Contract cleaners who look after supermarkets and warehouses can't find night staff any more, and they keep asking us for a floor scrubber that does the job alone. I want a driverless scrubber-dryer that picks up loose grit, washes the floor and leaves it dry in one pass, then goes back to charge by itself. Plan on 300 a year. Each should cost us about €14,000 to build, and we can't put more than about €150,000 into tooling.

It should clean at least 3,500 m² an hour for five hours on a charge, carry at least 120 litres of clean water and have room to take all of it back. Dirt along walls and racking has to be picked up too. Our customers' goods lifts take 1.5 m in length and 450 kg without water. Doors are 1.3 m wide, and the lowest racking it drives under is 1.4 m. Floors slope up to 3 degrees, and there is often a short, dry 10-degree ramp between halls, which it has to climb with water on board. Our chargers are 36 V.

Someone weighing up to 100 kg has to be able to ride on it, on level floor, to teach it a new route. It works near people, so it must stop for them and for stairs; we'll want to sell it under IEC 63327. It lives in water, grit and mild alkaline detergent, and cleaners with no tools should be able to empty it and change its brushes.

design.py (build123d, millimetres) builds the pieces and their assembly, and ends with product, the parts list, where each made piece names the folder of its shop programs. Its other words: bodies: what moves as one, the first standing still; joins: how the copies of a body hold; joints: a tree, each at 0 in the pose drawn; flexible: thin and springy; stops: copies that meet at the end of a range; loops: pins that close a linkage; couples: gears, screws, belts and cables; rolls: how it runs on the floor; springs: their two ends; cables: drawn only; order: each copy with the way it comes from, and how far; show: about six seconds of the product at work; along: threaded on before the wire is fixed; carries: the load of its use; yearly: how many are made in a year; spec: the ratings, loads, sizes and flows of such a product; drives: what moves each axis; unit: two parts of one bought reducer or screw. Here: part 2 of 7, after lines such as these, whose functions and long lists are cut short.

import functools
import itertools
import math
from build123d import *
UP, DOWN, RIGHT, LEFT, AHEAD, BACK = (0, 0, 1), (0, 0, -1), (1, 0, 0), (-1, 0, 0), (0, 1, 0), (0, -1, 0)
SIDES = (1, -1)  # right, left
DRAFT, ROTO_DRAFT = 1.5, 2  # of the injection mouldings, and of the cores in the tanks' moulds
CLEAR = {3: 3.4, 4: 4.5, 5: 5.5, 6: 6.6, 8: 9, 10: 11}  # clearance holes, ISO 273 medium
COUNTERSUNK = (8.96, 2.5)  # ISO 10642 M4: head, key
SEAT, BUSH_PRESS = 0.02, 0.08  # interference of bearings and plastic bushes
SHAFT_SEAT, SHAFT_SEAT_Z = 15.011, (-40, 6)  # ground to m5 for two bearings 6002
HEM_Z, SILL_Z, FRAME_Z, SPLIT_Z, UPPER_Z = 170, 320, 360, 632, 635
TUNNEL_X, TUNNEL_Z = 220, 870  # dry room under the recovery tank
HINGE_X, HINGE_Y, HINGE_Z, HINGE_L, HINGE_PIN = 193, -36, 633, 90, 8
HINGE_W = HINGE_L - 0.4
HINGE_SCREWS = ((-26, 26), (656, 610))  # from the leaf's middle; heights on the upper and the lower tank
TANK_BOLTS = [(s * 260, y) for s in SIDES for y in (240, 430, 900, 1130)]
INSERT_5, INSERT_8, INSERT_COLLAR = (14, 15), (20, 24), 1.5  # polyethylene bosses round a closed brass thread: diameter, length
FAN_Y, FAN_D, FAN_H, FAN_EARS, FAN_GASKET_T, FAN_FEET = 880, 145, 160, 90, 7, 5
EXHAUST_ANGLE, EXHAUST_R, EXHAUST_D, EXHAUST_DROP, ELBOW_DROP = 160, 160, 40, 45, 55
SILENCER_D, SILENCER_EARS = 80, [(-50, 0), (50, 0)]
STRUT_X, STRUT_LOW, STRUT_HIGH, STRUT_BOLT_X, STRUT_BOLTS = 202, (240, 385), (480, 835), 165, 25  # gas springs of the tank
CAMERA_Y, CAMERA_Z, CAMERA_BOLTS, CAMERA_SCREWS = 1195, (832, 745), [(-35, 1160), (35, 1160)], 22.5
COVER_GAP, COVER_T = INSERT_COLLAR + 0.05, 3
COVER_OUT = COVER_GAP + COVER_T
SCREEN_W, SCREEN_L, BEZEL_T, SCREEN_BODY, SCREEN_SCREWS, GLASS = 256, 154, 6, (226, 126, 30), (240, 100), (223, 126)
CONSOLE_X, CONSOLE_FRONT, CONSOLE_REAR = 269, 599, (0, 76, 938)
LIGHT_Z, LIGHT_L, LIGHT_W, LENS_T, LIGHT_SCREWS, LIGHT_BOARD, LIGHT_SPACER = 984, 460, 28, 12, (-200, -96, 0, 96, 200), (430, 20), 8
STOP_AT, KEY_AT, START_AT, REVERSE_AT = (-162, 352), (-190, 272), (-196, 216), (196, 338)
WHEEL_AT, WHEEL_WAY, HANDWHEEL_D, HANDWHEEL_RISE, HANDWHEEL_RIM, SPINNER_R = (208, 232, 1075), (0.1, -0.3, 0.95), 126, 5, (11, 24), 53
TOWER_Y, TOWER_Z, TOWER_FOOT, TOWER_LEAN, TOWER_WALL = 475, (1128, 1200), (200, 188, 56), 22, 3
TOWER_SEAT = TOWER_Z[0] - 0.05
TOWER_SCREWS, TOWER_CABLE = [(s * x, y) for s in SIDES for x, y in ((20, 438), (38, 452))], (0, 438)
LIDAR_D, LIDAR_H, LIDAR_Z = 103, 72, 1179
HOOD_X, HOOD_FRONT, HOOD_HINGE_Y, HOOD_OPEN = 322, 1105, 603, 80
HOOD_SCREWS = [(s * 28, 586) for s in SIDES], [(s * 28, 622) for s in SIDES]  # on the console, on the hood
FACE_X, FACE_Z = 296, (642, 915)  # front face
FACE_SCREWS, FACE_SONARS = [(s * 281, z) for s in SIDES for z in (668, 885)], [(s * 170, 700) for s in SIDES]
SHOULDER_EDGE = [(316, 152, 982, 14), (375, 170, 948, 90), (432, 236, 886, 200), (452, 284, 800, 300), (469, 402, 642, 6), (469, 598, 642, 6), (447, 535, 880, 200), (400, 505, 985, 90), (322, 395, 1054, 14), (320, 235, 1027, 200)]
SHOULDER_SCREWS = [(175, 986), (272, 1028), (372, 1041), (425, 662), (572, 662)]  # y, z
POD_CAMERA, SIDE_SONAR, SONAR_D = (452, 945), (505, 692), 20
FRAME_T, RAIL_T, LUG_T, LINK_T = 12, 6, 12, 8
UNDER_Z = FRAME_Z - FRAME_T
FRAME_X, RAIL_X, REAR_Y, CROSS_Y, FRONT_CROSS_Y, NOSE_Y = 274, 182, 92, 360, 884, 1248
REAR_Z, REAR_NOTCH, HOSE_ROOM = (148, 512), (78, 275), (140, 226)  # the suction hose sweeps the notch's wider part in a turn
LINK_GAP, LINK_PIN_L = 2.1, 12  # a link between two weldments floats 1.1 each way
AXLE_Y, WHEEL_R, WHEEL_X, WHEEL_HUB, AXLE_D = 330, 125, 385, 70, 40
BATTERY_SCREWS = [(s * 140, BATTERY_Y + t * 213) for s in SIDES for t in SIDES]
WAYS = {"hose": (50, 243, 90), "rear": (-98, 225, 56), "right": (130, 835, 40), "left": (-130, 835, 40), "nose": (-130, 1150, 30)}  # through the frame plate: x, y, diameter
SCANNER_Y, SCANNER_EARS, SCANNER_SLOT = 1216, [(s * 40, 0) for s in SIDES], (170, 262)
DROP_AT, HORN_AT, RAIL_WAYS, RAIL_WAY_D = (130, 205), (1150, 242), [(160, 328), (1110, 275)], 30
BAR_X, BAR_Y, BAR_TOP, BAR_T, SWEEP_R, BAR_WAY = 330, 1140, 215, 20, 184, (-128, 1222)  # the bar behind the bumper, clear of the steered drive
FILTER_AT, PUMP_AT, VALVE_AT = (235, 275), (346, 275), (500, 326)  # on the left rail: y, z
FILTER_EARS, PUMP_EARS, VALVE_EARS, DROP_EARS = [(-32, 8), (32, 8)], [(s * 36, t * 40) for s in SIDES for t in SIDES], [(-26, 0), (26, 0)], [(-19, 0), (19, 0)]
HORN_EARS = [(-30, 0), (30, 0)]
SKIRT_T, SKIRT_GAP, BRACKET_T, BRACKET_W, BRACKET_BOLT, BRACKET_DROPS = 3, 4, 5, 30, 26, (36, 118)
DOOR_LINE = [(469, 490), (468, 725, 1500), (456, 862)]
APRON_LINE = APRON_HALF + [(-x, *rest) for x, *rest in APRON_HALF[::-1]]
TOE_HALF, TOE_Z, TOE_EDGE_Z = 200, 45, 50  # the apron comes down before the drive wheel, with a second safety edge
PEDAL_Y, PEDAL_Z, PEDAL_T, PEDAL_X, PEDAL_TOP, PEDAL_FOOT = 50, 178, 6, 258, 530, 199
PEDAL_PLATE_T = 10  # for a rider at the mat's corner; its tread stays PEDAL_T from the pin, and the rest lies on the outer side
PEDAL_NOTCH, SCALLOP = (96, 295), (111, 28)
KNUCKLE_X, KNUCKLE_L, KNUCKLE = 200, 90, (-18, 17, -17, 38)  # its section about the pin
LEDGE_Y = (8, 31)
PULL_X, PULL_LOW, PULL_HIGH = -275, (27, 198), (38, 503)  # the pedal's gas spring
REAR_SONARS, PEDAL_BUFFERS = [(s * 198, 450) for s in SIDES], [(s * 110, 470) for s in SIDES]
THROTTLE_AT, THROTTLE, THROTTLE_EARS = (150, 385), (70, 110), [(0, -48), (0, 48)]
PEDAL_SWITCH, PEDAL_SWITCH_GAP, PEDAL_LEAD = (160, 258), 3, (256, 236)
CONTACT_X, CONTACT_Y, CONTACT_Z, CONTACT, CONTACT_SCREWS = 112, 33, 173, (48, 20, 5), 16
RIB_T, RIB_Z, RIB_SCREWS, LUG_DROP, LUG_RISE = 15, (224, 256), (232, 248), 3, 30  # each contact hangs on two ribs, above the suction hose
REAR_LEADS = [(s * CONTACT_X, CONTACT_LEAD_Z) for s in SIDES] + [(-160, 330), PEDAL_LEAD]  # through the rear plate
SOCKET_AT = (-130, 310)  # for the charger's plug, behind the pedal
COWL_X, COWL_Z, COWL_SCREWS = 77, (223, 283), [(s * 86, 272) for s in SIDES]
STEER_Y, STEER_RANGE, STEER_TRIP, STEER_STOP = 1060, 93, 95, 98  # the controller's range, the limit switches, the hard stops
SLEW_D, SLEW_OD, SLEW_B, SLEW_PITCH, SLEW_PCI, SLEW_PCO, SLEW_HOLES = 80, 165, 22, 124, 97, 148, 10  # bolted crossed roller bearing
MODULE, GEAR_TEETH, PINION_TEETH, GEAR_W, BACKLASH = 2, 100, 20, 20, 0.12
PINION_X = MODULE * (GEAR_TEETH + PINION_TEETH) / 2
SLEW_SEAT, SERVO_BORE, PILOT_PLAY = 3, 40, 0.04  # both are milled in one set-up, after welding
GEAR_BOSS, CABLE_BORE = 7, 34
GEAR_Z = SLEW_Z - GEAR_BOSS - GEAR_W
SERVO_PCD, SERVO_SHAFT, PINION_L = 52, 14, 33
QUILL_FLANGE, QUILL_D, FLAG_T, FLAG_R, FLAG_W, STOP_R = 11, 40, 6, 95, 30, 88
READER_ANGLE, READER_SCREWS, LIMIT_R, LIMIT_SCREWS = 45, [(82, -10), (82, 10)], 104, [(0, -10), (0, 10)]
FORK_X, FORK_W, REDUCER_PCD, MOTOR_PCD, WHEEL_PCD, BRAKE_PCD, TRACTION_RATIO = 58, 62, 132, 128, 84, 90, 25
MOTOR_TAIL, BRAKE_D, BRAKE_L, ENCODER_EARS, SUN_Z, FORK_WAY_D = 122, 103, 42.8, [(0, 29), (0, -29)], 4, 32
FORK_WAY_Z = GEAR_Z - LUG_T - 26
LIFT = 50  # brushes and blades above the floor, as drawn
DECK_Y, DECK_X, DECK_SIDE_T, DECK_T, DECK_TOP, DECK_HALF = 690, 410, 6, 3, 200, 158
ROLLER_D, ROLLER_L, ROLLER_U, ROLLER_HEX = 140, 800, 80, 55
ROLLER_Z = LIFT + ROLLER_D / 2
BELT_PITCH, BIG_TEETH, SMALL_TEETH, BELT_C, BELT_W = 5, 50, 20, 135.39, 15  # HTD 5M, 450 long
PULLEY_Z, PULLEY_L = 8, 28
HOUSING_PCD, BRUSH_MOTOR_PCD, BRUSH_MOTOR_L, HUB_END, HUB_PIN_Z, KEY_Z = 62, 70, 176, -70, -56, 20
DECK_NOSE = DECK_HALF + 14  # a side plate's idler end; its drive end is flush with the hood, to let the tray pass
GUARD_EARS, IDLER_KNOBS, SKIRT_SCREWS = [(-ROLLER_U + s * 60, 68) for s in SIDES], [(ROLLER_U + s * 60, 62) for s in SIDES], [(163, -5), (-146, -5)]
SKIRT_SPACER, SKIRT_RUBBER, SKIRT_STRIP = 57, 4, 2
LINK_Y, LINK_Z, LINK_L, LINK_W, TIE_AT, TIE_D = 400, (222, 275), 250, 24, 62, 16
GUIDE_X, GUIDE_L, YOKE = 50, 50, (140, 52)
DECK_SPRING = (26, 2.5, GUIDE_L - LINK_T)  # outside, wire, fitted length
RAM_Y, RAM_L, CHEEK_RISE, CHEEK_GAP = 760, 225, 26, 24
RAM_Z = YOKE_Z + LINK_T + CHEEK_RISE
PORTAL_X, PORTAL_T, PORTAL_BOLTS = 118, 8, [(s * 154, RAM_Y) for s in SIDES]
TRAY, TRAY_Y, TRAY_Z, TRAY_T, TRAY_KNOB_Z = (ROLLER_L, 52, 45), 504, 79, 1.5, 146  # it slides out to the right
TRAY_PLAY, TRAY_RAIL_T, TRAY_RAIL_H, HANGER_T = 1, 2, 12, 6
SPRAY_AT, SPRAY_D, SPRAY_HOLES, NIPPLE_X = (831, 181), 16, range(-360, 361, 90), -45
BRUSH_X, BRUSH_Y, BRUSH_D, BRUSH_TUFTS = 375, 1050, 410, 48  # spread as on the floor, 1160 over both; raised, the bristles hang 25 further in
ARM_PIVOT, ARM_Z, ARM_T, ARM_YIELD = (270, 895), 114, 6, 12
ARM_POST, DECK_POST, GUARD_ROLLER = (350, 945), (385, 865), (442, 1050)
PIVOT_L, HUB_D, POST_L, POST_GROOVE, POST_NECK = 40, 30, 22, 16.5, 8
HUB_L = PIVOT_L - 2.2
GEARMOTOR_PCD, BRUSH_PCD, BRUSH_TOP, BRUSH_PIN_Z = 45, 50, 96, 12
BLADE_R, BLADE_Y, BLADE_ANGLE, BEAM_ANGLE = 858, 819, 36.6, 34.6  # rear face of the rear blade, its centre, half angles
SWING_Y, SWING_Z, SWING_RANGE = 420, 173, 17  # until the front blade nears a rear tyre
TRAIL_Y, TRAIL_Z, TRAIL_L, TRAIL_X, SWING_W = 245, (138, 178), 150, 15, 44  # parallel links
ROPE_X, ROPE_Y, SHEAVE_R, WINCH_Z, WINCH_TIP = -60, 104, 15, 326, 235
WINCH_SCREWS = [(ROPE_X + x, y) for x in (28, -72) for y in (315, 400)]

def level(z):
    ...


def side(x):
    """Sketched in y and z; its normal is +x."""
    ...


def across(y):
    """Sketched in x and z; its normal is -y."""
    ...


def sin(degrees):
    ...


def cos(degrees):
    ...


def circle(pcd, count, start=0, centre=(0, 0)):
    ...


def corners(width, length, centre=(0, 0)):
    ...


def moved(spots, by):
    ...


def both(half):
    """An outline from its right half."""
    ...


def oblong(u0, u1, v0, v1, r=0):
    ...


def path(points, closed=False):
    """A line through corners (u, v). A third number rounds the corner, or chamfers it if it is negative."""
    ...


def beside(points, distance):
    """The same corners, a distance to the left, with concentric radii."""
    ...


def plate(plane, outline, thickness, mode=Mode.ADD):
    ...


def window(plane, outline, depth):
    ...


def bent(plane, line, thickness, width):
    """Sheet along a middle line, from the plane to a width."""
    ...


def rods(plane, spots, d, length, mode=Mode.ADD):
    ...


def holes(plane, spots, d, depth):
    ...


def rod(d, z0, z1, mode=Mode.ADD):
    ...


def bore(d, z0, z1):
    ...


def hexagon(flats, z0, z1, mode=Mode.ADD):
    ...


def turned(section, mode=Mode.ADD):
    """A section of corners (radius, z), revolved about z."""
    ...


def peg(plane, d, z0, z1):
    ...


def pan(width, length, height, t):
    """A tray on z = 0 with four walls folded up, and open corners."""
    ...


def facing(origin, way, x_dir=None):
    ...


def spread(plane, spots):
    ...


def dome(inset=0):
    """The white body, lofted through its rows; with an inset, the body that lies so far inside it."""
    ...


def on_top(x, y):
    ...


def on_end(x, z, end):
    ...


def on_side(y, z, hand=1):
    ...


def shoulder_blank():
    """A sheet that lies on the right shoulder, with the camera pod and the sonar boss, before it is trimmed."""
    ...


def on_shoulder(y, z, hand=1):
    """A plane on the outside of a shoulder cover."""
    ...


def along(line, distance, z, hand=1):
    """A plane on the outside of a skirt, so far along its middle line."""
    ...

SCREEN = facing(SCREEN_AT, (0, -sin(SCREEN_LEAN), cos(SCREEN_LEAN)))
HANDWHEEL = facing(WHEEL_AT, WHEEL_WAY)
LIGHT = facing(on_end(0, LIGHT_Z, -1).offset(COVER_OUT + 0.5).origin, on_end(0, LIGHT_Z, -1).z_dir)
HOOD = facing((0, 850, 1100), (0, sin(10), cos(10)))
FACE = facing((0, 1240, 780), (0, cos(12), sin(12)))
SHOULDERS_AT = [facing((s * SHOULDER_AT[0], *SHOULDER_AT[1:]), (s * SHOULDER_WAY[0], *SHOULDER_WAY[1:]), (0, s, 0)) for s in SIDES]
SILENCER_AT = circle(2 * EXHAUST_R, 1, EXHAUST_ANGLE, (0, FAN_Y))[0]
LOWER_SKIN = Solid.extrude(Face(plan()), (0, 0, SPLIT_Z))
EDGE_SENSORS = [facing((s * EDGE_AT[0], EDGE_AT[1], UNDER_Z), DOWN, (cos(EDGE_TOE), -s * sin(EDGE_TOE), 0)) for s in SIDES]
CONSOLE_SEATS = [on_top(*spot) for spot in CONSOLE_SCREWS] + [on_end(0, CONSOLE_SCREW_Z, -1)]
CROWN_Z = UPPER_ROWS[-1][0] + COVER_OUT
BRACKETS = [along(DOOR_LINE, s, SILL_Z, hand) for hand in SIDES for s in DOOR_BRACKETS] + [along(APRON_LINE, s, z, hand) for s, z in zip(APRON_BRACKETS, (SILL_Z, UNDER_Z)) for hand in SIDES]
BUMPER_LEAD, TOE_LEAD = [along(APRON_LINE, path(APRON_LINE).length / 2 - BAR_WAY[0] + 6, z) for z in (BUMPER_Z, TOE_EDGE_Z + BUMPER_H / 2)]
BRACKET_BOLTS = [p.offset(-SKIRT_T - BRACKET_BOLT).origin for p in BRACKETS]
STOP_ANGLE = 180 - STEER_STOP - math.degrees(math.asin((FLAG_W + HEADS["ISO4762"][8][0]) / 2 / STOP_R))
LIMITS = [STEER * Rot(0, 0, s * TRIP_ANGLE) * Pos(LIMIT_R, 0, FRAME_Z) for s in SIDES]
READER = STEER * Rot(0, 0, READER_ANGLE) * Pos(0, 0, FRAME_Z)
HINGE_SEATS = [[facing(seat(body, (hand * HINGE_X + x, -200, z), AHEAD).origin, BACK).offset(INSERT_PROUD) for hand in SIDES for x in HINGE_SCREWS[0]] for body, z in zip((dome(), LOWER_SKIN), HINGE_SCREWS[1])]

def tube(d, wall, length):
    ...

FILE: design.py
def make_fan_gasket():
    return tube(120, 32, FAN_GASKET_T)  # squeezed to the height of the fan's feet


def hinge_leaf(upper):
    """A leaf of the right tank hinge. The upper has the outer knuckles."""
    way, z = (1, HINGE_SCREWS[1][0]) if upper else (-1, HINGE_SCREWS[1][1])
    x0 = HINGE_X - HINGE_W / 2
    with BuildPart() as leaf:
        plate(side(x0), [(30, HINGE_Z + way * 13), (30, z + way * 11), (HINGE_Y + 3, z + way * 11, 9), (HINGE_Y - 2, HINGE_Z + way * 13)], HINGE_W)
        for start, width in ((0, 20), (HINGE_W - 20, 20)) if upper else ((20.4, HINGE_W - 40.8),):
            rods(side(x0 + start), [(HINGE_Y, HINGE_Z)], 20, width)
            plate(side(x0 + start), oblong(HINGE_Y - 2, HINGE_Y + 9, *sorted((HINGE_Z, HINGE_Z + way * 14))), width)
        add(dome() if upper else LOWER_SKIN, mode=Mode.SUBTRACT)
        add([peg(p, INSERT_8[0] + 1, -10, 0) for p in HINGE_SEATS[0 if upper else 1][:2]], mode=Mode.SUBTRACT)  # it bears on the inserts' faces
        holes(side(x0), [(HINGE_Y, HINGE_Z)], HINGE_PIN + 0.3, HINGE_W)
        spots = [(HINGE_X + x, z) for x in HINGE_SCREWS[0]]
        holes(across(30), spots, CLEAR[8], 80)
        holes(across(HINGE_Y + 9 + 1.6), spots, 17, 30)  # for washers
    return leaf.part


def mirrored(piece, about=Plane.YZ):
    with BuildPart() as other:
        add(piece.mirror(about), clean=False)
    return other.part


@functools.cache
def make_upper_leaf_right():
    return hinge_leaf(True)


def make_upper_leaf_left():
    return mirrored(make_upper_leaf_right())


@functools.cache
def make_lower_leaf_right():
    return hinge_leaf(False)


def make_lower_leaf_left():
    return mirrored(make_lower_leaf_right())


def make_strut_bracket():
    with BuildPart() as bracket:
        bent(across(40), [(-60, -3), (8, -3, 12), (8, -52)], 6, 80)
        holes(level(0), [(STRUT_BOLT_X - STRUT_X, t * STRUT_BOLTS) for t in SIDES], CLEAR[8], -6)
        holes(side(5), [(0, STRUT_HIGH[1] - TUNNEL_Z)], 6, 6)
    return bracket.part


def make_camera_bracket():
    with BuildPart() as bracket:
        bent(side(-55), [(CAMERA_Y - 52, TUNNEL_Z - 1.5), (CAMERA_Y - 1.5, TUNNEL_Z - 1.5, 5.5), (CAMERA_Y - 1.5, CAMERA_Z[1] - 18)], 3, 110)
        holes(level(TUNNEL_Z), CAMERA_BOLTS, CLEAR[8], -3)
        holes(across(CAMERA_Y), [(s * CAMERA_SCREWS, z) for s in SIDES for z in CAMERA_Z], CLEAR[3], 3)
        holes(across(CAMERA_Y), [(0, z) for z in CAMERA_Z], 16, 3)
    return bracket.part


# Covers: each is built in its own frame, whose z is the way it leaves the tool


def local(frame, shape):
    return shape.transform_shape(frame.forward_transform)


def flat(frame, point):
    spot = frame.to_local_coords(Vector(point))
    return spot.X, spot.Y


def prism(frame, edge, depth=260):
    return Solid.extrude(frame.offset(-depth) * Face(path(edge, True)), frame.z_dir * (depth + 120))


def plinths(t):
    """The flat seats of the screen, the tower and the handwheel; t is 0 for the console's inside."""
    grow, top = t * math.tan(math.radians(22.5)), t - COVER_T
    rims = [SCREEN.offset(top - drop) * path(oblong(-SCREEN_W / 2 - e, SCREEN_W / 2 + e, -SCREEN_L / 2 - e, SCREEN_L / 2 + e, 6 + e), True) for drop in (40, 0) for e in [4 + grow + drop]]
    w, l, r = TOWER_FOOT
    pad = [level(TOWER_SEAT + top - drop) * path(oblong(-w / 2 - e, w / 2 + e, TOWER_Y - l / 2 - e, TOWER_Y + l / 2 + e, r + e), True) for drop in (20, 0) for e in [3 + grow + drop]]
    seats = (Solid.make_loft(rims, ruled=True), SCREEN), (Solid.make_loft(pad, ruled=True), Plane.XY), (Solid.make_cone(52 + grow, 22 + grow, 30, HANDWHEEL.offset(top - 30)), HANDWHEEL)
    return [body.fillet(5 + t, body.faces().sort_by(Axis(frame.origin, frame.z_dir))[-1].edges()) for body, frame in seats]


def seam(frame, x, y):
    """Where a seam that runs across the top lies in a cover's frame."""
    return flat(frame, on_top(x, y).offset(COVER_OUT).origin)[1]


CONSOLE_EDGE = both([(CONSOLE_X, flat(SCREEN, CONSOLE_REAR)[1], 10), (CONSOLE_X, seam(SCREEN, CONSOLE_X, CONSOLE_FRONT), 10), (130, seam(SCREEN, 0, CONSOLE_FRONT), 1000)])
SCREEN_CUT = oblong(-SCREEN_BODY[0] / 2 - 1, SCREEN_BODY[0] / 2 + 1, -SCREEN_BODY[1] / 2 - 1, SCREEN_BODY[1] / 2 + 1, 7)
LIGHT_CUT = oblong(-LIGHT_L / 2, LIGHT_L / 2, -LIGHT_W / 2, LIGHT_W / 2, LIGHT_W / 2)
HOOD_EDGE = both([(HOOD_X - 70, flat(HOOD, (0, HOOD_FRONT, 1025))[1], 120), (HOOD_X, 40, 300), (HOOD_X, seam(HOOD, HOOD_X, HOOD_HINGE_Y + 4), 12), (160, seam(HOOD, 0, HOOD_HINGE_Y + 4), 1500)])
FACE_EDGE = oblong(-FACE_X, FACE_X, flat(FACE, (0, 1215, FACE_Z[0]))[1], flat(FACE, (0, 1198, FACE_Z[1]))[1], 24)
FACE_CUTS = [oblong(-50, 50, v - 17, v + 17, 12) for z in CAMERA_Z for v in [flat(FACE, on_end(0, z, 1).origin)[1]]]
SHOULDER_CUT = [(*flat(SHOULDERS_AT[0], p[:3]), p[3]) for p in SHOULDER_EDGE]
CONTROLS = {name: on_top(*spot).offset(COVER_OUT) for name, spot in (("stop", STOP_AT), ("key", KEY_AT), ("start", START_AT), ("reverse", REVERSE_AT))}


def console_holes():
    screws = [(p.offset(COVER_OUT), CLEAR[5]) for p in CONSOLE_SEATS + [on_top(*spot) for spot in HOOD_SCREWS[0]]] + [(p, CLEAR[3]) for p in spread(SCREEN, corners(*SCREEN_SCREWS))]
    tower = [(facing((*spot, TOWER_Z[0]), UP), d) for spot, d in [(spot, 4.5) for spot in TOWER_SCREWS] + [(TOWER_CABLE, 18), ((0, TOWER_Y), 20)]]
    return screws + tower + [(HANDWHEEL, 16.5), *zip(CONTROLS.values(), (22.5, 22.5, 16.5, 16.5))]


def hood_holes():
    return [(facing((*spot, CROWN_Z), UP), CLEAR[4]) for spot in HOOD_SCREWS[1]]


def face_holes():
    return [(on_end(*spot, 1).offset(COVER_OUT), d) for spots, d in ((FACE_SCREWS, CLEAR[5]), (FACE_SONARS, SONAR_D)) for spot in spots]


def shoulder_holes(hand=1):
    return [(on_side(*spot, hand).offset(COVER_OUT), CLEAR[5]) for spot in SHOULDER_SCREWS] + [(on_shoulder(*spot, hand), SONAR_D) for spot in (POD_CAMERA, SIDE_SONAR)]


def cover(frame, outer, openings, drilled):
    with BuildPart() as shell:
        add(local(frame, outer.cut(*openings, *[peg(p, d, -9, 6) for p, d in drilled]).solids().sort_by(SortBy.VOLUME)[-1]), clean=False)
    return shell.part


def make_console():
    outer = (dome(-COVER_OUT) & prism(SCREEN, CONSOLE_EDGE, 170)).fuse(*plinths(COVER_T))
    slot = Solid.extrude(LIGHT.offset(-16) * Face(path(LIGHT_CUT, True)), LIGHT.z_dir * 30)
    return cover(SCREEN, outer.cut(dome(-COVER_GAP)).cut(*plinths(0)), [prism(SCREEN, SCREEN_CUT), slot], console_holes())


def make_hood():
    return cover(HOOD, (dome(-COVER_OUT) & prism(HOOD, HOOD_EDGE, 170)).cut(dome(-COVER_GAP)), [], hood_holes())


def make_front_face():
    return cover(FACE, (dome(-COVER_OUT) & prism(FACE, FACE_EDGE, 120)).cut(dome(-COVER_GAP)), [prism(FACE, cut) for cut in FACE_CUTS], face_holes())


@functools.cache
def make_shoulder_right():
    return cover(SHOULDERS_AT[0], shoulder_blank() & prism(SHOULDERS_AT[0], SHOULDER_CUT), [], shoulder_holes())


def make_shoulder_left():
    return mirrored(make_shoulder_right())


def tower_body(t=0):
    """The tower as a solid; with t, the room inside a wall of that thickness."""
    (w, l, r), (low, high), e = TOWER_FOOT, TOWER_Z, t / cos(TOWER_LEAN)
    with BuildPart() as body:
        with BuildSketch(level(low)):
            with Locations((0, TOWER_Y)):
                RectangleRounded(w - 2 * e, l - 2 * e, r - e)
        extrude(amount=high - low - t, taper=TOWER_LEAN)
        fillet(body.edges().group_by(Axis.Z)[-1], 6 - t)
        add(Solid.make_cone(LIDAR_D / 2 + 1 + t, LIDAR_D / 2 + 1.6 + t, 30, Plane((0, TOWER_Y, LIDAR_Z - t))), mode=Mode.SUBTRACT)  # the lidar's well
        add([Solid.make_cone(4.2 + 0.7 * t, 4.8 + 0.7 * t, LIDAR_Z - low, Plane((*spot, low + TOWER_WALL - t))) for spot in TOWER_SCREWS], mode=Mode.SUBTRACT)  # hollow feet
    return body.part


def make_tower():
    with BuildPart() as tower:
        add(tower_body())
        add(tower_body(TOWER_WALL), mode=Mode.SUBTRACT)
        holes(level(TOWER_Z[0]), TOWER_SCREWS, CLEAR[4], TOWER_WALL)
        holes(level(LIDAR_Z), [(0, TOWER_Y)], CLEAR[6], -TOWER_WALL)
        holes(level(LIDAR_Z), [TOWER_CABLE], 16, -TOWER_WALL)
    return tower.part


def make_light_lens():
    with BuildPart() as lens:
        plate(level(-LENS_T), [(u - math.copysign(0.1, u), v - math.copysign(0.1, v), r - 0.1) for u, v, r in LIGHT_CUT], LENS_T)
        holes(level(-LENS_T), [(x, 0) for x in LIGHT_SCREWS], 3, 7.5)
    return lens.part


def make_light_board():
    with BuildPart() as board:
        plate(level(0), corners(*LIGHT_BOARD), 1.6)
        holes(level(0), [(x, 0) for x in LIGHT_SCREWS], 3.2, 1.6)
    return board.part


def make_handwheel():
    r, (rim, top), t = HANDWHEEL_D / 2, HANDWHEEL_RIM, 3
    with BuildPart() as wheel:
        turned([(0, 0), (8, 0), (8.2, 10, 1), (r - 23, 10, 5), (r - 17, top - t, 1), (r - t - 0.3, top - t, 1), (r - t, rim), (r, rim), (r - 0.3, top, 4), (r - 19, top, 4), (r - 25, 10 + t, 2), (8.2, 10 + t, 1), (8, 18), (0, 18)])
        with BuildSketch():  # for the shaft and its flat
            Circle(5.25)
            split(bisect_by=side(4.25), keep=Keep.BOTTOM)
        extrude(amount=18, taper=0.6, mode=Mode.SUBTRACT)
        holes(level(top), [(0, SPINNER_R)], CLEAR[5], -t)
    return wheel.part


# Skirts round the deck and the drive wheel


def skirt_holes(planes):
    return [peg(p.shift_origin(p.origin - Vector(0, 0, drop)), CLEAR[5], -5, 1) for p in planes for drop in BRACKET_DROPS]


def make_side_door():
    with BuildPart() as door:
        bent(level(HEM_Z), DOOR_LINE, SKIRT_T, SILL_Z - SKIRT_GAP - HEM_Z)
        add(skirt_holes(BRACKETS[:2]), mode=Mode.SUBTRACT)
    return door.part


def strip(line, start, z0, z1, inner, outer):
    """A wall along the middle of a line that is the same from both ends, from start mm along it; inner and outer are measured outward."""
    wire = path(line)
    middle = wire.trim(start / wire.length, 1 - start / wire.length)
    out = lambda e, f, d: e.position_at(f) + middle.tangent_at(middle.param_at_point(e.position_at(f))).cross(Vector(UP)) * d
    rims = [[Edge.make_line(out(e, 0, d), out(e, 1, d)) if e.geom_type == GeomType.LINE else Edge.make_three_point_arc(*[out(e, f, d) for f in (0, 0.5, 1)]) for e in middle.edges()] for d in (inner, outer)]
    ends = [Edge.make_line(out(middle, f, inner), out(middle, f, outer)) for f in (0, 1)]
    return Solid.extrude(Face(Wire(rims[0] + rims[1] + ends)).moved(Pos(0, 0, z0)), (0, 0, z1 - z0))


def make_apron():
    half, t = path(APRON_LINE).length / 2, SKIRT_T / 2
    with BuildPart() as apron:
        bent(level(TOE_Z), APRON_LINE, SKIRT_T, FRAME_Z - SKIRT_GAP - TOE_Z)
        for hand in SIDES:  # it passes under the tank's sills, and over the side brushes
            step = along(APRON_LINE, half - 280, SILL_Z - SKIRT_GAP, hand)
            window(step.offset(30), oblong(0, -hand * 600, 0, 100), -400)
            window(along(APRON_LINE, half - TOE_HALF, HEM_Z, hand).offset(30), oblong(0, -hand * 600, -HEM_Z, 0), -400)
        add(strip(APRON_LINE, half - SCANNER_SLOT[0], SCANNER_SLOT[1], FRAME_Z, -3 * t, 3 * t), mode=Mode.SUBTRACT)  # the scanner looks out here
        add(skirt_holes(BRACKETS[4:]), mode=Mode.SUBTRACT)
        add([peg(p, 10, -5, 1) for p in (BUMPER_LEAD, TOE_LEAD)], mode=Mode.SUBTRACT)
    return apron.part


def make_skirt_bracket():
    t = BRACKET_T
    with BuildPart() as bracket:  # y is up, z outward
        bent(side(-BRACKET_W / 2), [(-t / 2, -BRACKET_BOLT - 14), (-t / 2, -t / 2, 1.5 * t), (-BRACKET_DROPS[1] - 12, -t / 2)], t, BRACKET_W)
        holes(across(0), [(0, -BRACKET_BOLT)], CLEAR[8], t)
        holes(level(0), [(0, -drop) for drop in BRACKET_DROPS], 5, -t)
    return bracket.part


# Frame: laser-cut plate, MIG-welded in a jig and then powder-coated


def cut_plate(plane, outline, thickness, *drilled):
    """A flat piece, with holes given as (spots, diameter)."""
    with BuildPart() as piece:
        plate(plane, outline, thickness)
        for spots, d in drilled:
            holes(plane, spots, d, thickness)
    return piece.part


def spots_of(at, spots):
    return [tuple((at * Pos(*spot)).position)[:2] for spot in spots]


STOP_SCREWS = [(STOP_R * cos(STOP_ANGLE), STEER_Y + s * STOP_R * sin(STOP_ANGLE)) for s in SIDES]
SERVO_SCREWS = circle(SERVO_PCD, 4, 45, (PINION_X, STEER_Y))
SLEW_SCREWS = circle(SLEW_PCO, SLEW_HOLES, 0, (0, STEER_Y))
WATER_FITTINGS = [*moved(FILTER_EARS, FILTER_AT), *moved(PUMP_EARS, PUMP_AT), *moved(VALVE_EARS, VALVE_AT)]
RAIL_FITTINGS = [*WATER_FITTINGS, *moved(DROP_EARS, DROP_AT), *moved(HORN_EARS, HORN_AT)]
LINK_PINS = [(LINK_Y, z) for z in LINK_Z]
RIB_XS = [s * CONTACT_X + t * CONTACT_SCREWS for s in SIDES for t in SIDES]
CONTACT_HOLES = [(x, z) for x in RIB_XS for z in RIB_SCREWS]
SHEAVE_AT = (ROPE_Y + SHEAVE_R, WINCH_Z - SHEAVE_R)
KEEPER_AT = circle(2 * (SHEAVE_R + 9), 1, 110, SHEAVE_AT)[0]  # keeps the slack rope in its groove


def frame_blank():
    edge = both([(FRAME_X, REAR_Y + RAIL_T), (FRAME_X, NOSE_Y - 52, 20), (120, NOSE_Y, 100)])
    small = [*spots_of(READER, READER_SCREWS), *[spot for at in LIMITS for spot in spots_of(at, LIMIT_SCREWS)], *moved(SCANNER_EARS, (0, SCANNER_Y)), *[spot for p in EDGE_SENSORS for spot in spots_of(p.location, DROP_EARS)]]
    tapped = [(BATTERY_SCREWS + PORTAL_BOLTS + STOP_SCREWS + [(p.X, p.Y) for p in BRACKET_BOLTS[6:]], 8), (WINCH_SCREWS + moved(SILENCER_EARS, SILENCER_AT), 6), (SLEW_SCREWS, 5), (small, 4)]
    openings = [([(0, STEER_Y)], SLEW_PITCH + 10), ([(PINION_X, STEER_Y)], SERVO_BORE - 3), ([(0, RAM_Y)], 60), ([SILENCER_AT], EXHAUST_D + 1), *[([way[:2]], way[2] + 3) for way in WAYS.values()]]
    return cut_plate(level(UNDER_Z), edge, FRAME_T, (TANK_BOLTS, CLEAR[8]), (SERVO_SCREWS, CLEAR[5]), *tapped, *openings)


def make_frame_plate():
    with BuildPart() as piece:
        add(frame_blank())
        holes(level(UNDER_Z), [(0, STEER_Y)], SLEW_OD + PILOT_PLAY, SLEW_SEAT)  # the bearing's flat seat and pilot
        holes(level(UNDER_Z), [(PINION_X, STEER_Y)], SERVO_BORE + PILOT_PLAY, FRAME_T)  # the servo's pilot
    return piece.part


def make_rail():
    rear, arch = REAR_Y + RAIL_T, UNDER_Z - 50
    edge = [(rear, UNDER_Z), (rear, 160), (200, 160, 40), (AXLE_Y - 45, 85, 40), (AXLE_Y + 42, 85, 40), (430, 195, 20), (430, arch, 25), (846, arch, 25), (FRONT_CROSS_Y - 14, BAR_TOP, 10), (1190, BAR_TOP), (1190, UNDER_Z)]
    return cut_plate(side(0), edge, RAIL_T, ([(AXLE_Y, WHEEL_R)], AXLE_D + 0.4), (LINK_PINS, 10.5), (RAIL_FITTINGS, 4), (RAIL_WAYS, RAIL_WAY_D))


def make_rear_plate():
    (x, z), (low, high) = REAR_NOTCH, REAR_Z
    edge = both([(x, z, 12), (x, HOSE_ROOM[1], 6), (*HOSE_ROOM, 5), (HOSE_ROOM[0], low, 4), (FRAME_X, low, 4), (FRAME_X, high, 8)])
    return cut_plate(across(REAR_Y + RAIL_T), edge, RAIL_T, (REAR_SONARS, 8), (PEDAL_BUFFERS, 6), (COWL_SCREWS, 5), (CONTACT_HOLES, CLEAR[4]), (REAR_LEADS, 12), ([SOCKET_AT], 32.5), ([PEDAL_SWITCH], 18.5))


def make_cross_plate():
    stop = (SWING_Y - CROSS_Y) * sin(SWING_RANGE) / cos(SWING_RANGE) + SWING_W / 2 / cos(SWING_RANGE)  # the swing arm ends its travel here
    low = both([(stop, SWING_Z + 14, 3), (stop, 150), (RAIL_X, 150)][::-1])
    edge = low + [(-RAIL_X, UNDER_Z), (ROPE_X - 85, UNDER_Z), (ROPE_X - 85, WINCH_Z - 28, 8), (ROPE_X + 42, WINCH_Z - 28, 8), (ROPE_X + 42, UNDER_Z), (RAIL_X, UNDER_Z)]
    return cut_plate(across(CROSS_Y + RAIL_T), edge, RAIL_T, ([(100, 280)], 70))


def make_front_cross_plate():
    return cut_plate(across(FRONT_CROSS_Y + RAIL_T), oblong(-RAIL_X, RAIL_X, 225, UNDER_Z), LUG_T, ([(x, 290) for x in (-120, 0, 120)], 60))


def make_bumper_bar():
    with BuildPart() as bar:  # takes a knock on the apron into both rails
        plate(level(BAR_TOP - BAR_T), beside(APRON_LINE, SKIRT_T / 2 + 0.6), BAR_T)
        plate(level(0), oblong(-BAR_X, BAR_X, BAR_Y, 1400, 6), BAR_TOP, Mode.INTERSECT)
        holes(level(0), [(0, STEER_Y)], 2 * SWEEP_R, BAR_TOP)
        holes(level(0), [BAR_WAY] + [(p.X, p.Y) for p in BRACKET_BOLTS[6:]], 22, BAR_TOP)
    return bar.part


def make_axle():
    end, seat = WHEEL_X + WHEEL_HUB, 25 / 2 - 0.01  # for bearings 6205, whose inner rings stand still
    half = [(AXLE_D / 2, WHEEL_X - 6, -3.5), (16, WHEEL_X - 6), (16, WHEEL_X, -0.5), (seat, WHEEL_X), (seat, end, -1), (5, end), (5, end - 26), (0, end - 26)]
    with BuildPart() as axle:
        turned(half + [(r, -z, *rest) for r, z, *rest in half[::-1]])
    return axle.part


def make_axle_cap():
    return tube(32, (32 - CLEAR[10]) / 2, 4)


def make_link_pad():
    return cut_plate(side(0), oblong(LINK_Y - 22, LINK_Y + 22, LINK_Z[0] - 22, LINK_Z[1] + 22, 6), LUG_T, (LINK_PINS, 8))


def make_swing_lug():
    return cut_plate(level(0), both([(50, CROSS_Y + RAIL_T - SWING_Y), (50, -40, 10), (18, 22, 16)]), LUG_T, ([(0, 0)], 12))


def make_sheave_hanger():
    y, z = SHEAVE_AT
    return cut_plate(side(0), [(REAR_Y + RAIL_T, UNDER_Z), (REAR_Y + RAIL_T, z - 18), (y + 18, z - 18, 16), (y + 18, UNDER_Z)], LUG_T, ([SHEAVE_AT], 8), ([KEEPER_AT], 6))


def make_strut_lug():
    return cut_plate(side(0), both([(25, FRAME_Z - STRUT_LOW[1]), (12, 13, 12)]), LUG_T, ([(0, 0)], 6))


def make_pull_lug():
    y, z = PULL_HIGH
    return cut_plate(side(0), [(REAR_Y, z + 9), (y - 11, z + 9, 8), (y - 11, z - 10, 8), (REAR_Y - 26, z - 12, 20), (REAR_Y, z - 34)], LUG_T, ([PULL_HIGH], 6))


def make_pedal_cheek():
    back, r = REAR_Y - PEDAL_Y, -KNUCKLE[2]
    edge = [(back, REAR_Z[0] - PEDAL_Z), (back, r), (-r, r, r), (-r, -6, 6), (LEDGE_Y[0] - PEDAL_Y, -16), (LEDGE_Y[0] - PEDAL_Y, REAR_Z[0] - PEDAL_Z)]
    return cut_plate(side(0), edge, LINK_T, ([(0, 0)], 12))


def make_pedal_ledge():
    return cut_plate(level(0), oblong(-KNUCKLE_L / 2 - LINK_GAP, KNUCKLE_L / 2 + LINK_GAP, *LEDGE_Y), LUG_T)


def make_post():
    with BuildPart() as post:  # holds a spring's hook
        turned([(0, -6), (3, -6, -0.5), (3, -1.6), (2.3, -1.6), (2.3, 0), (6, 0), (6, POST_GROOVE - 1.5), (POST_NECK / 2, POST_GROOVE - 1.5), (POST_NECK / 2, POST_GROOVE + 1.5), (6, POST_GROOVE + 1.5), (6, POST_L, -0.5), (0, POST_L)])
        holes(side(-6), [(0, 7)], 4, 12)  # for a tommy bar
    return post.part


# Pedal: it folds down for a person to stand on


def make_pedal():
    (notch, top), (half, depth) = PEDAL_NOTCH, SCALLOP
    inner, outer, seat = KNUCKLE_X - KNUCKLE_L / 2, KNUCKLE_X + KNUCKLE_L / 2, PEDAL_Z + KNUCKLE[3]
    radius = (half**2 + depth**2) / (2 * depth)
    edge = both([(notch, top, 16), (notch, PEDAL_FOOT, 4), (inner, PEDAL_FOOT), (inner, seat), (outer, seat), (outer, PEDAL_FOOT), (PEDAL_X, PEDAL_FOOT), (PEDAL_X, PEDAL_TOP, 60)])
    return cut_plate(across(PEDAL_Y + PEDAL_T), edge, PEDAL_PLATE_T, ([(0, PEDAL_TOP - depth + radius)], 2 * radius), (REAR_SONARS, 28))


def make_knuckle():
    with BuildPart() as knuckle:
        plate(side(-KNUCKLE_L / 2), oblong(*KNUCKLE, 3), KNUCKLE_L)
        for s in SIDES:
            holes(side(s * KNUCKLE_L / 2), [(0, 0)], 8, -s * 16)
    return knuckle.part


def make_pedal_crank():
    y, z = PULL_LOW
    edge = [(PEDAL_Y + PEDAL_T + 6, z - 2), (PEDAL_Y + PEDAL_T + 6, z + 44, 4), (PEDAL_Y - 6, z + 44, 4), (y - 11, z + 6, 10), (y - 11, z - 11, 9), (y + 10, z - 11, 6), (y + 16, z - 2, 6)]
    return cut_plate(side(0), edge, LUG_T, ([PULL_LOW], 6))


def make_throttle_pad():
    return cut_plate(level(0), [(*spot, 6) for spot in corners(*THROTTLE)], PEDAL_T, (THROTTLE_EARS, 4))

def rib_blank():
    nose, low, high = CONTACT_Y + CONTACT[2], CONTACT_Z - CONTACT[1] / 2, CONTACT_Z + CONTACT[1] / 2
    edge = [(nose, low), (nose + 13, low, 4), (REAR_Y, RIB_Z[0]), (REAR_Y, RIB_Z[1]), (REAR_Y - 16, RIB_Z[1], 3), (nose + 22, high + 11, 6), (nose + 10, high, 6), (nose, high)]
    return cut_plate(side(-RIB_T / 2), edge, RIB_T)  # it rises steeply behind the pedal's foot


def make_contact_block():
    with BuildPart() as rib:
        add(rib_blank())
        holes(across(CONTACT_Y + CONTACT[2]), [(0, CONTACT_Z)], 4, -12)
        holes(across(REAR_Y), [(0, z) for z in RIB_SCREWS], 4, 12)
    return rib.part


def pad_blank():
    return cut_plate(level(0), [(*spot, 3) for spot in corners(*CONTACT[:2])], CONTACT[2])


def make_contact_pad():
    head, t = COUNTERSUNK[0] / 2, CONTACT[2]
    with BuildPart() as pad:
        add(pad_blank())
        with Locations([(s * CONTACT_SCREWS, 0, t) for s in SIDES]):
            CounterSinkHole(CLEAR[4] / 2, head, t, 90)
        holes(level(0), [(0, -LUG_DROP)], 5, t)  # for the cable lug's screw
    return pad.part


def cowl_body(t=0):
    """With t, the room inside a wall of that thickness; it is open below and in front."""
    (low, high), slope = COWL_Z, (REAR_Y + 8) * sin(DRAFT)
    with BuildPart() as body:
        plate(side(-COWL_X - slope), [(REAR_Y, low - slope), (REAR_Y, high + slope - t), (t, high - t, 44 - t), (t - 8, low - t * sin(DRAFT))], 2 * (COWL_X + slope))
        plate(level(low - 10), both([(COWL_X + slope - t, REAR_Y), (COWL_X - t - 12 * sin(DRAFT), -20)]), 100, Mode.INTERSECT)
        fillet(body.edges().filter_by(lambda e: abs(e.center().X) > 60 and e.center().Y < REAR_Y - 1 and e.center().Z > low + 1), 10 - t)
    return body.part


def cowl_blank():
    x, z = COWL_SCREWS[0]
    with BuildPart() as blank:
        add(cowl_body())
        plate(across(REAR_Y), oblong(-x - 8, x + 8, z - 12, z + 12, 5), 3)
    return blank.part


def make_cowl():
    with BuildPart() as cowl:
        add(cowl_blank())
        add(cowl_body(3), mode=Mode.SUBTRACT)
        holes(across(REAR_Y), COWL_SCREWS, CLEAR[5], 3)
    return cowl.part


# Steering: a pinion turns the gear, the fork and the whole drive unit


def teeth(count):
    """An involute outline of 20 degrees, with a tooth on +x."""
    pitch = MODULE * count / 2
    base, tip, root = pitch * cos(20), pitch + MODULE, pitch - 1.25 * MODULE
    roll = lambda r: math.sqrt(max(r**2 / base**2 - 1, 0)) - math.acos(min(base / r, 1))
    half = lambda r: math.degrees((math.pi * MODULE / 2 - BACKLASH) / (2 * pitch) + roll(pitch) - roll(r))
    point = lambda r, angle: Vector(r * cos(angle), r * sin(angle))
    foot, edges = root + MODULE / 2, []
    fillet_at = lambda r, across_by: (r, half(foot) + math.degrees(across_by * MODULE / r))
    for k in range(count):
        a, land = 360 * k / count, fillet_at(root, 0.38)
        edges += [Edge.make_three_point_arc(*[point(r, a + s * half(r)) for r in (foot, pitch, tip)]) for s in SIDES]
        edges += [Edge.make_three_point_arc(*[point(r, a + s * b) for r, b in (fillet_at(foot, 0), fillet_at(root + 0.17 * MODULE, 0.13), land)]) for s in SIDES]
        edges += [Edge.make_line(*[point(tip, a + s * half(tip)) for s in SIDES]), Edge.make_line(point(root, a + land[1]), point(root, a + 360 / count - land[1]))]
    return Face(Wire(edges))


def make_steering_gear():
    with BuildPart() as gear:
        extrude(teeth(GEAR_TEETH), GEAR_W, dir=UP)
        rod(SLEW_PITCH - 10, GEAR_W, GEAR_W + GEAR_BOSS)
        rod(SLEW_D - 0.2, GEAR_W + GEAR_BOSS, GEAR_W + GEAR_BOSS + 3)  # pilot in the bearing's bore
        chamfer(gear.edges().group_by(Axis.Z)[-1], 0.5)
        bore(60, 0, 30)
        holes(level(0), circle(SLEW_PCI, SLEW_HOLES, 18), CLEAR[5], 30)
    return gear.part


def keyway(d, width, depth, z0, z1):
    window(level(z0), oblong(0, d / 2 + depth, -width / 2, width / 2), z1 - z0)


def make_pinion():
    with BuildPart() as pinion:
        extrude(teeth(PINION_TEETH), PINION_L, dir=UP)
        bore(SERVO_SHAFT, 0, PINION_L)
        keyway(SERVO_SHAFT, 5, 2.3, 0, PINION_L)  # DIN 6885
    return pinion.part


def make_quill():
    top = QUILL_FLANGE + 32
    with BuildPart() as quill:  # the motor's cables twist in its bore
        turned([(CABLE_BORE / 2, -3, -1), (SLEW_D / 2 - 0.02, -3, -0.5), (SLEW_D / 2 - 0.02, 0), (55, 0, -0.5), (55, QUILL_FLANGE, -0.5), (QUILL_D / 2 - 0.03, QUILL_FLANGE), (QUILL_D / 2 - 0.03, top, -0.5), (CABLE_BORE / 2, top, -1)])
        holes(level(0), circle(SLEW_PCI, SLEW_HOLES // 2, 18), CLEAR[5], QUILL_FLANGE)
    return quill.part


def make_steering_flag():
    with BuildPart() as flag:
        rod(110, 0, FLAG_T)
        plate(level(0), oblong(-FLAG_R, 0, -FLAG_W / 2, FLAG_W / 2, 2), FLAG_T)
        bore(QUILL_D + 0.5, 0, FLAG_T)
        holes(level(0), circle(SLEW_PCI, SLEW_HOLES // 2, 18), CLEAR[5], FLAG_T)
    return flag.part


def make_fork_top():
    edge = [(FORK_X + LUG_T, -FORK_W), (FORK_X + LUG_T, FORK_W), (-FORK_W, FORK_W, FORK_W - 2), (-FORK_W, -FORK_W, FORK_W - 2)]
    return cut_plate(level(0), edge, LUG_T, (circle(SLEW_PCI, SLEW_HOLES, 18), CLEAR[5]), ([(0, 0)], 60))


def make_fork_leg():
    top = GEAR_Z - LUG_T - WHEEL_R
    edge = both([(78, -78, 76), (78, 30, 60), (FORK_W, top)])
    return cut_plate(level(FORK_X), edge, LUG_T, ([(0, 0)], 100.6), (circle(REDUCER_PCD, 4), CLEAR[8]), (circle(MOTOR_PCD, 4, 45), 6), ([(0, FORK_WAY_Z - WHEEL_R)], FORK_WAY_D))


# Scrub deck: welded stainless steel


def make_deck_hood():
    t, half = DECK_T, DECK_X - DECK_SIDE_T
    rear, front, top = DECK_Y - DECK_HALF + t / 2, DECK_Y + DECK_HALF - t / 2, DECK_TOP - t / 2
    with BuildPart() as hood:
        bent(side(-half), [(rear, 150), (rear, top, 4 + t / 2), (front, top, 4 + t / 2), (front, 90)], t, 2 * half)
        holes(level(DECK_TOP), [(s * GUIDE_X, RAM_Y) for s in SIDES], CLEAR[8], -t)
        holes(level(DECK_TOP), [(NIPPLE_X, SPRAY_AT[0])], 12.4, -t)
    return hood.part


def make_deck_side():
    low, top, u = -45, 96, -ROLLER_U
    edge = [(-DECK_HALF, low, 6), (DECK_NOSE, low, 6), (DECK_NOSE, top, 12), (u + 56, top, 16), (u + 54, BELT_C + 54, 50), (u - 54, BELT_C + 54, 50), (u - 56, top, 8), (-DECK_HALF, top, 8)]
    plane = level(-DECK_SIDE_T)
    with BuildPart() as piece:
        add(cut_plate(plane, edge, DECK_SIDE_T, ([(u, 0)], 44.3), ([(ROLLER_U, 0)], ROLLER_D + 6), (circle(HOUSING_PCD, 4, 45, (u, 0)) + IDLER_KNOBS + SKIRT_SCREWS, 6), (GUARD_EARS, 5)))
        for (x, y), d in [((u, BELT_C), 41)] + [(spot, CLEAR[6]) for spot in circle(BRUSH_MOTOR_PCD, 4, 45, (u, BELT_C))]:  # slots, to tighten the belt
            window(plane, oblong(x - d / 2, x + d / 2, y - d / 2 - 3, y + d / 2 + 2, d / 2), DECK_SIDE_T)
    return piece.part


def make_spray_bar():
    half = DECK_X - DECK_SIDE_T
    with BuildPart() as bar:
        rods(side(-half), [(0, 0)], SPRAY_D, 2 * half)
        holes(side(-half), [(0, 0)], SPRAY_D - 3, 2 * half)
        holes(level(0), [(x, 0) for x in SPRAY_HOLES], 2, -SPRAY_D)
        holes(level(0), [(NIPPLE_X, 0)], 12, SPRAY_D)
    return bar.part


def make_spray_nipple():
    return tube(12, 1.5, 40)


def make_deck_lug():
    y = LINK_Y + LINK_L
    return cut_plate(side(0), [(y - 30, DECK_TOP), (y + 60, DECK_TOP), (y + 15, LINK_Z[1] + 15, 14), (y - 15, LINK_Z[1] + 15, 14)], LUG_T, (moved(LINK_PINS, (LINK_L, 0)), 8))


def link(length):
    r = LINK_W / 2
    return cut_plate(side(0), oblong(-r, length + r, -r, r, r), LINK_T, ([(0, 0), (length, 0)], 12))


def make_deck_link():
    return link(LINK_L)


def make_deck_tie():
    return tube(TIE_D, 2, 2 * (RAIL_X - LUG_T - LINK_GAP - LINK_T))


def guide_plate(t, hole):
    return cut_plate(level(0), [(*spot, 10) for spot in corners(*YOKE)], t, ([(s * GUIDE_X, 0) for s in SIDES], hole))


def make_spring_seat():
    return guide_plate(LUG_T, 8)


def make_yoke():
    return guide_plate(LINK_T, 10.5)


def make_deck_spring():
    return tube(*DECK_SPRING)  # 27 N as fitted and 165 N at the stop; its coils are left out


def make_ram_cheek():
    return cut_plate(side(0), both([(21, -CHEEK_RISE), (12, 13, 12)]), LINK_T, ([(0, 0)], 10.3))


def make_portal():
    t, top = PORTAL_T, RAM_Z + RAM_L + CHEEK_RISE
    with BuildPart() as portal:
        bent(across(RAM_Y + 30), both([(PORTAL_X + 52, FRAME_Z + t / 2), (PORTAL_X, FRAME_Z + t / 2, 2 * t), (PORTAL_X, top + t / 2, 2 * t)]), t, 60)
        holes(level(FRAME_Z), PORTAL_BOLTS, CLEAR[8], t)
    return portal.part


def make_bearing_housing():
    r = (32 - SEAT) / 2
    with BuildPart() as housing:  # for two bearings 6002
        turned([(14, -31), (r, -31), (r, -40, -0.5), (22, -40, -1), (22, 0), (38, 0), (38, 6, -0.5), (r, 6, -0.5), (r, -3), (14, -3)])
        holes(level(0), circle(HOUSING_PCD, 4, 45), CLEAR[6], 6)
    return housing.part


def key_slot(d, z, length, w=5):
    """For a parallel key DIN 6885, on +x."""
    window(side(d / 2 - 0.6 * w), oblong(-w / 2, w / 2, z - length / 2, z + length / 2, w / 2), w)


def make_roller_shaft():
    r, (low, high) = SHAFT_SEAT / 2, SHAFT_SEAT_Z
    with BuildPart() as shaft:
        turned([(0, HUB_END), (7.5, HUB_END, -0.5), (7.5, low - 2), (r, low), (r, high), (9.5, high), (9.5, PULLEY_Z), (7.5, PULLEY_Z), (7.5, PULLEY_Z + PULLEY_L, -0.5), (0, PULLEY_Z + PULLEY_L)])
        key_slot(15, KEY_Z, 20)
        holes(across(8), [(0, HUB_PIN_Z)], 5, 16)
    return shaft.part


def make_drive_hub():
    with BuildPart() as hub:
        hexagon(ROLLER_HEX, HUB_END, -42)
        rod(19, -42, -40)  # bears on the inner ring only
        turned([(0, HUB_END), (7.51, HUB_END), (7.51, -40.5), (8.01, -40), (0, -40)], Mode.SUBTRACT)
        holes(across(40), [(0, HUB_PIN_Z)], 5, 80)
    return hub.part


def make_idler_hub():
    with BuildPart() as hub:  # for two bearings 6002
        hexagon(ROLLER_HEX, HUB_END, HUB_END + 40)
        bore(28, HUB_END, 0)
        bore(32 - SEAT, HUB_END, HUB_END + 9)
        bore(32 - SEAT, HUB_END + 31, 0)
    return hub.part


def make_idler_stub():
    with BuildPart() as stub:
        turned([(0, HUB_END + 16), (3, HUB_END + 16), (3, HUB_END), (7.49, HUB_END, -0.5), (7.49, HUB_END + 40), (10, HUB_END + 40), (10, 0), (6, 0), (6, 4, -0.5), (0, 4)])
    return stub.part


def make_idler_plate():
    return cut_plate(level(0), both([(62, -45, 10), (74, 30, 30), (74, 76, 12)]), 4, ([(0, 0)], 12.2), (moved(IDLER_KNOBS, (-ROLLER_U, 0)), CLEAR[6]))


GUARD_SCREWS = moved(GUARD_EARS, (ROLLER_U, 0))


def guard_body(t=0):
    """With t, the room inside a wall of that thickness."""
    r = 49 - t
    with BuildPart() as body:
        with BuildSketch():
            with Locations((0, BELT_C / 2)):
                SlotCenterToCenter(BELT_C, 2 * r, rotation=90)
        extrude(amount=42 - t, taper=DRAFT)
        fillet(body.edges().group_by(Axis.Z)[-1], 4 - t)
        if not t:
            x, y = GUARD_SCREWS[0]
            plate(level(0), oblong(-x - 8, x + 8, y - 9, y + 9, 6), 3)
    return body.part


def make_belt_guard():
    with BuildPart() as guard:
        add(guard_body())
        add(guard_body(2.5), mode=Mode.SUBTRACT)
        holes(level(0), GUARD_SCREWS, CLEAR[5], 3)
    return guard.part


def make_skirt_spacer():
    with BuildPart() as spacer:
        turned([(0, -6), (3, -6, -0.5), (3, -1.6), (2.3, -1.6), (2.3, 0), (7, 0), (7, SKIRT_SPACER, -0.5), (2.5, SKIRT_SPACER), (2.5, SKIRT_SPACER - 12), (0, SKIRT_SPACER - 12)])
        holes(side(-7), [(0, 25)], 4, 14)  # for a tommy bar
    return spacer.part


def make_side_skirt():
    low, rear, front = LIFT - ROLLER_Z, -DECK_HALF, DECK_NOSE
    edge = [(front - 14, low, 6), (front, -25, 10), (front, 10, 4), (rear, 10, 4), (rear, -25, 10), (rear + 14, low, 6)]
    return cut_plate(level(0), edge, SKIRT_RUBBER, (SKIRT_SCREWS, CLEAR[5]))


def make_skirt_strip():
    return cut_plate(level(0), oblong(-DECK_HALF, DECK_NOSE, -20, 10, 4), SKIRT_STRIP, (SKIRT_SCREWS, CLEAR[5]))


def make_tray():
    (length, width, height), t, knob_z = TRAY, TRAY_T, TRAY_KNOB_Z - TRAY_Z
    with BuildPart() as tray:  # catches the grit that the rear roller throws
        pan(*TRAY, t)
        plate(side(length / 2 - t), both([(width / 2 - 3 * t, height), (width / 2 - 3 * t, knob_z + 12, 8)]), t)  # the knob draws this wall to the hanger
        holes(side(length / 2 - t), [(0, knob_z)], CLEAR[6], t)
        holes(level(0), [(x, 0) for x in range(-360, 361, 40)], 4, t)
    return tray.part


def make_tray_rail():
    t, half, length = TRAY_RAIL_T, TRAY[1] / 2 + TRAY_PLAY, TRAY[0] - 2 * TRAY_T
    with BuildPart() as rail:
        bent(side(-length / 2), both([(half + t / 2, TRAY_RAIL_H), (half + t / 2, -t / 2, 1.5 * t)]), t, length)
        for x in (-280, -120, 120, 280):  # the tray drains through these
            window(level(0), oblong(x - 66, x + 66, -8, 8, 8), -t)
    return rail.part


def make_tray_hanger():
    wall, half = DECK_Y - DECK_HALF, TRAY[1] / 2 + TRAY_PLAY + TRAY_RAIL_T
    rear, front, floor, roof = TRAY_Y - half, TRAY_Y + half, TRAY_Z - TRAY_RAIL_T, TRAY_Z + TRAY[2] + 2
    edge = [(wall, 190), (wall - 42, 190, 12), (rear - 11, 150, 20), (rear - 11, floor - 8, 6), (front, floor - 8, 3), (front, floor), (rear, floor), (rear, roof, 2), (wall - 12, roof, 4), (wall, 152)]
    return cut_plate(side(0), edge, HANGER_T, ([(TRAY_Y, TRAY_KNOB_Z)], 6))


# Side brushes: a spring holds each arm out, and its tail stops it against the deck


def make_brush_lug():
    (x, y), wall = ARM_PIVOT, DECK_Y + DECK_HALF
    edge = [(x - 35, wall), (DECK_POST[0] + 14, wall), (DECK_POST[0] + 14, DECK_POST[1] + 14, 10), (x + 40, DECK_POST[1] + 14, 20), (x + 18, y + 20, 16), (x - 18, y + 20, 16)]
    return cut_plate(level(0), edge, LUG_T, ([ARM_PIVOT], 12), ([DECK_POST], 6))


def make_brush_arm():
    brush, post, roller = moved([(BRUSH_X, BRUSH_Y), ARM_POST, GUARD_ROLLER], (-ARM_PIVOT[0], -ARM_PIVOT[1]))
    reach = ARM_PIVOT[1] - DECK_Y - DECK_HALF
    tail = [(-30, (30 * sin(ARM_YIELD) - reach) / cos(ARM_YIELD)), (30, -reach), (76, -reach)]
    edge = tail + [(post[0] + 16, post[1] - 12, 14), (brush[0] + 28, brush[1] - 36, 30), (roller[0] + 14, roller[1] - 14, 12), (roller[0] + 14, roller[1] + 14, 12), (brush[0] - 18, brush[1] + 48, 36), (-30, 14, 30)]
    return cut_plate(level(0), edge, ARM_T, ([(0, 0)], HUB_D + 0.3), ([brush], 22.2), (circle(GEARMOTOR_PCD, 4, 45, brush), CLEAR[5]), ([post], 6), ([roller], 8))


def make_pivot_hub():
    with BuildPart() as hub:
        turned([(9, 0, -0.5), (HUB_D / 2, 0, -0.5), (HUB_D / 2, HUB_L, -0.5), (9, HUB_L, -0.5)])
    return hub.part


def make_brush_hub():
    with BuildPart() as hub:
        turned([(6.01, 0), (32, 0, -0.5), (32, 8, -0.5), (14, 8), (14, 17, -0.5), (6.01, 17, -0.5)])
        holes(level(0), circle(BRUSH_PCD, 3, 90), 6, 8)
        holes(side(-15), [(0, BRUSH_PIN_Z)], 4, 30)
    return hub.part


# Squeegee: its pieces are drawn about the centre of its arc


def sector(inner, outer, angle, z0, z1, mode=Mode.ADD):
    point = lambda r, a: Vector(r * sin(a), -r * cos(a), z0)
    arcs = [Edge.make_three_point_arc(*[point(r, a) for a in (-angle, 0, angle)]) for r in (inner, outer)]
    extrude(Face(Wire(arcs + [Edge.make_line(point(inner, a), point(outer, a)) for a in (-angle, angle)])), z1 - z0, dir=UP, mode=mode)


def about_arc(spots):
    return [(s * x, y - BLADE_Y) for x, y in spots for s in SIDES]
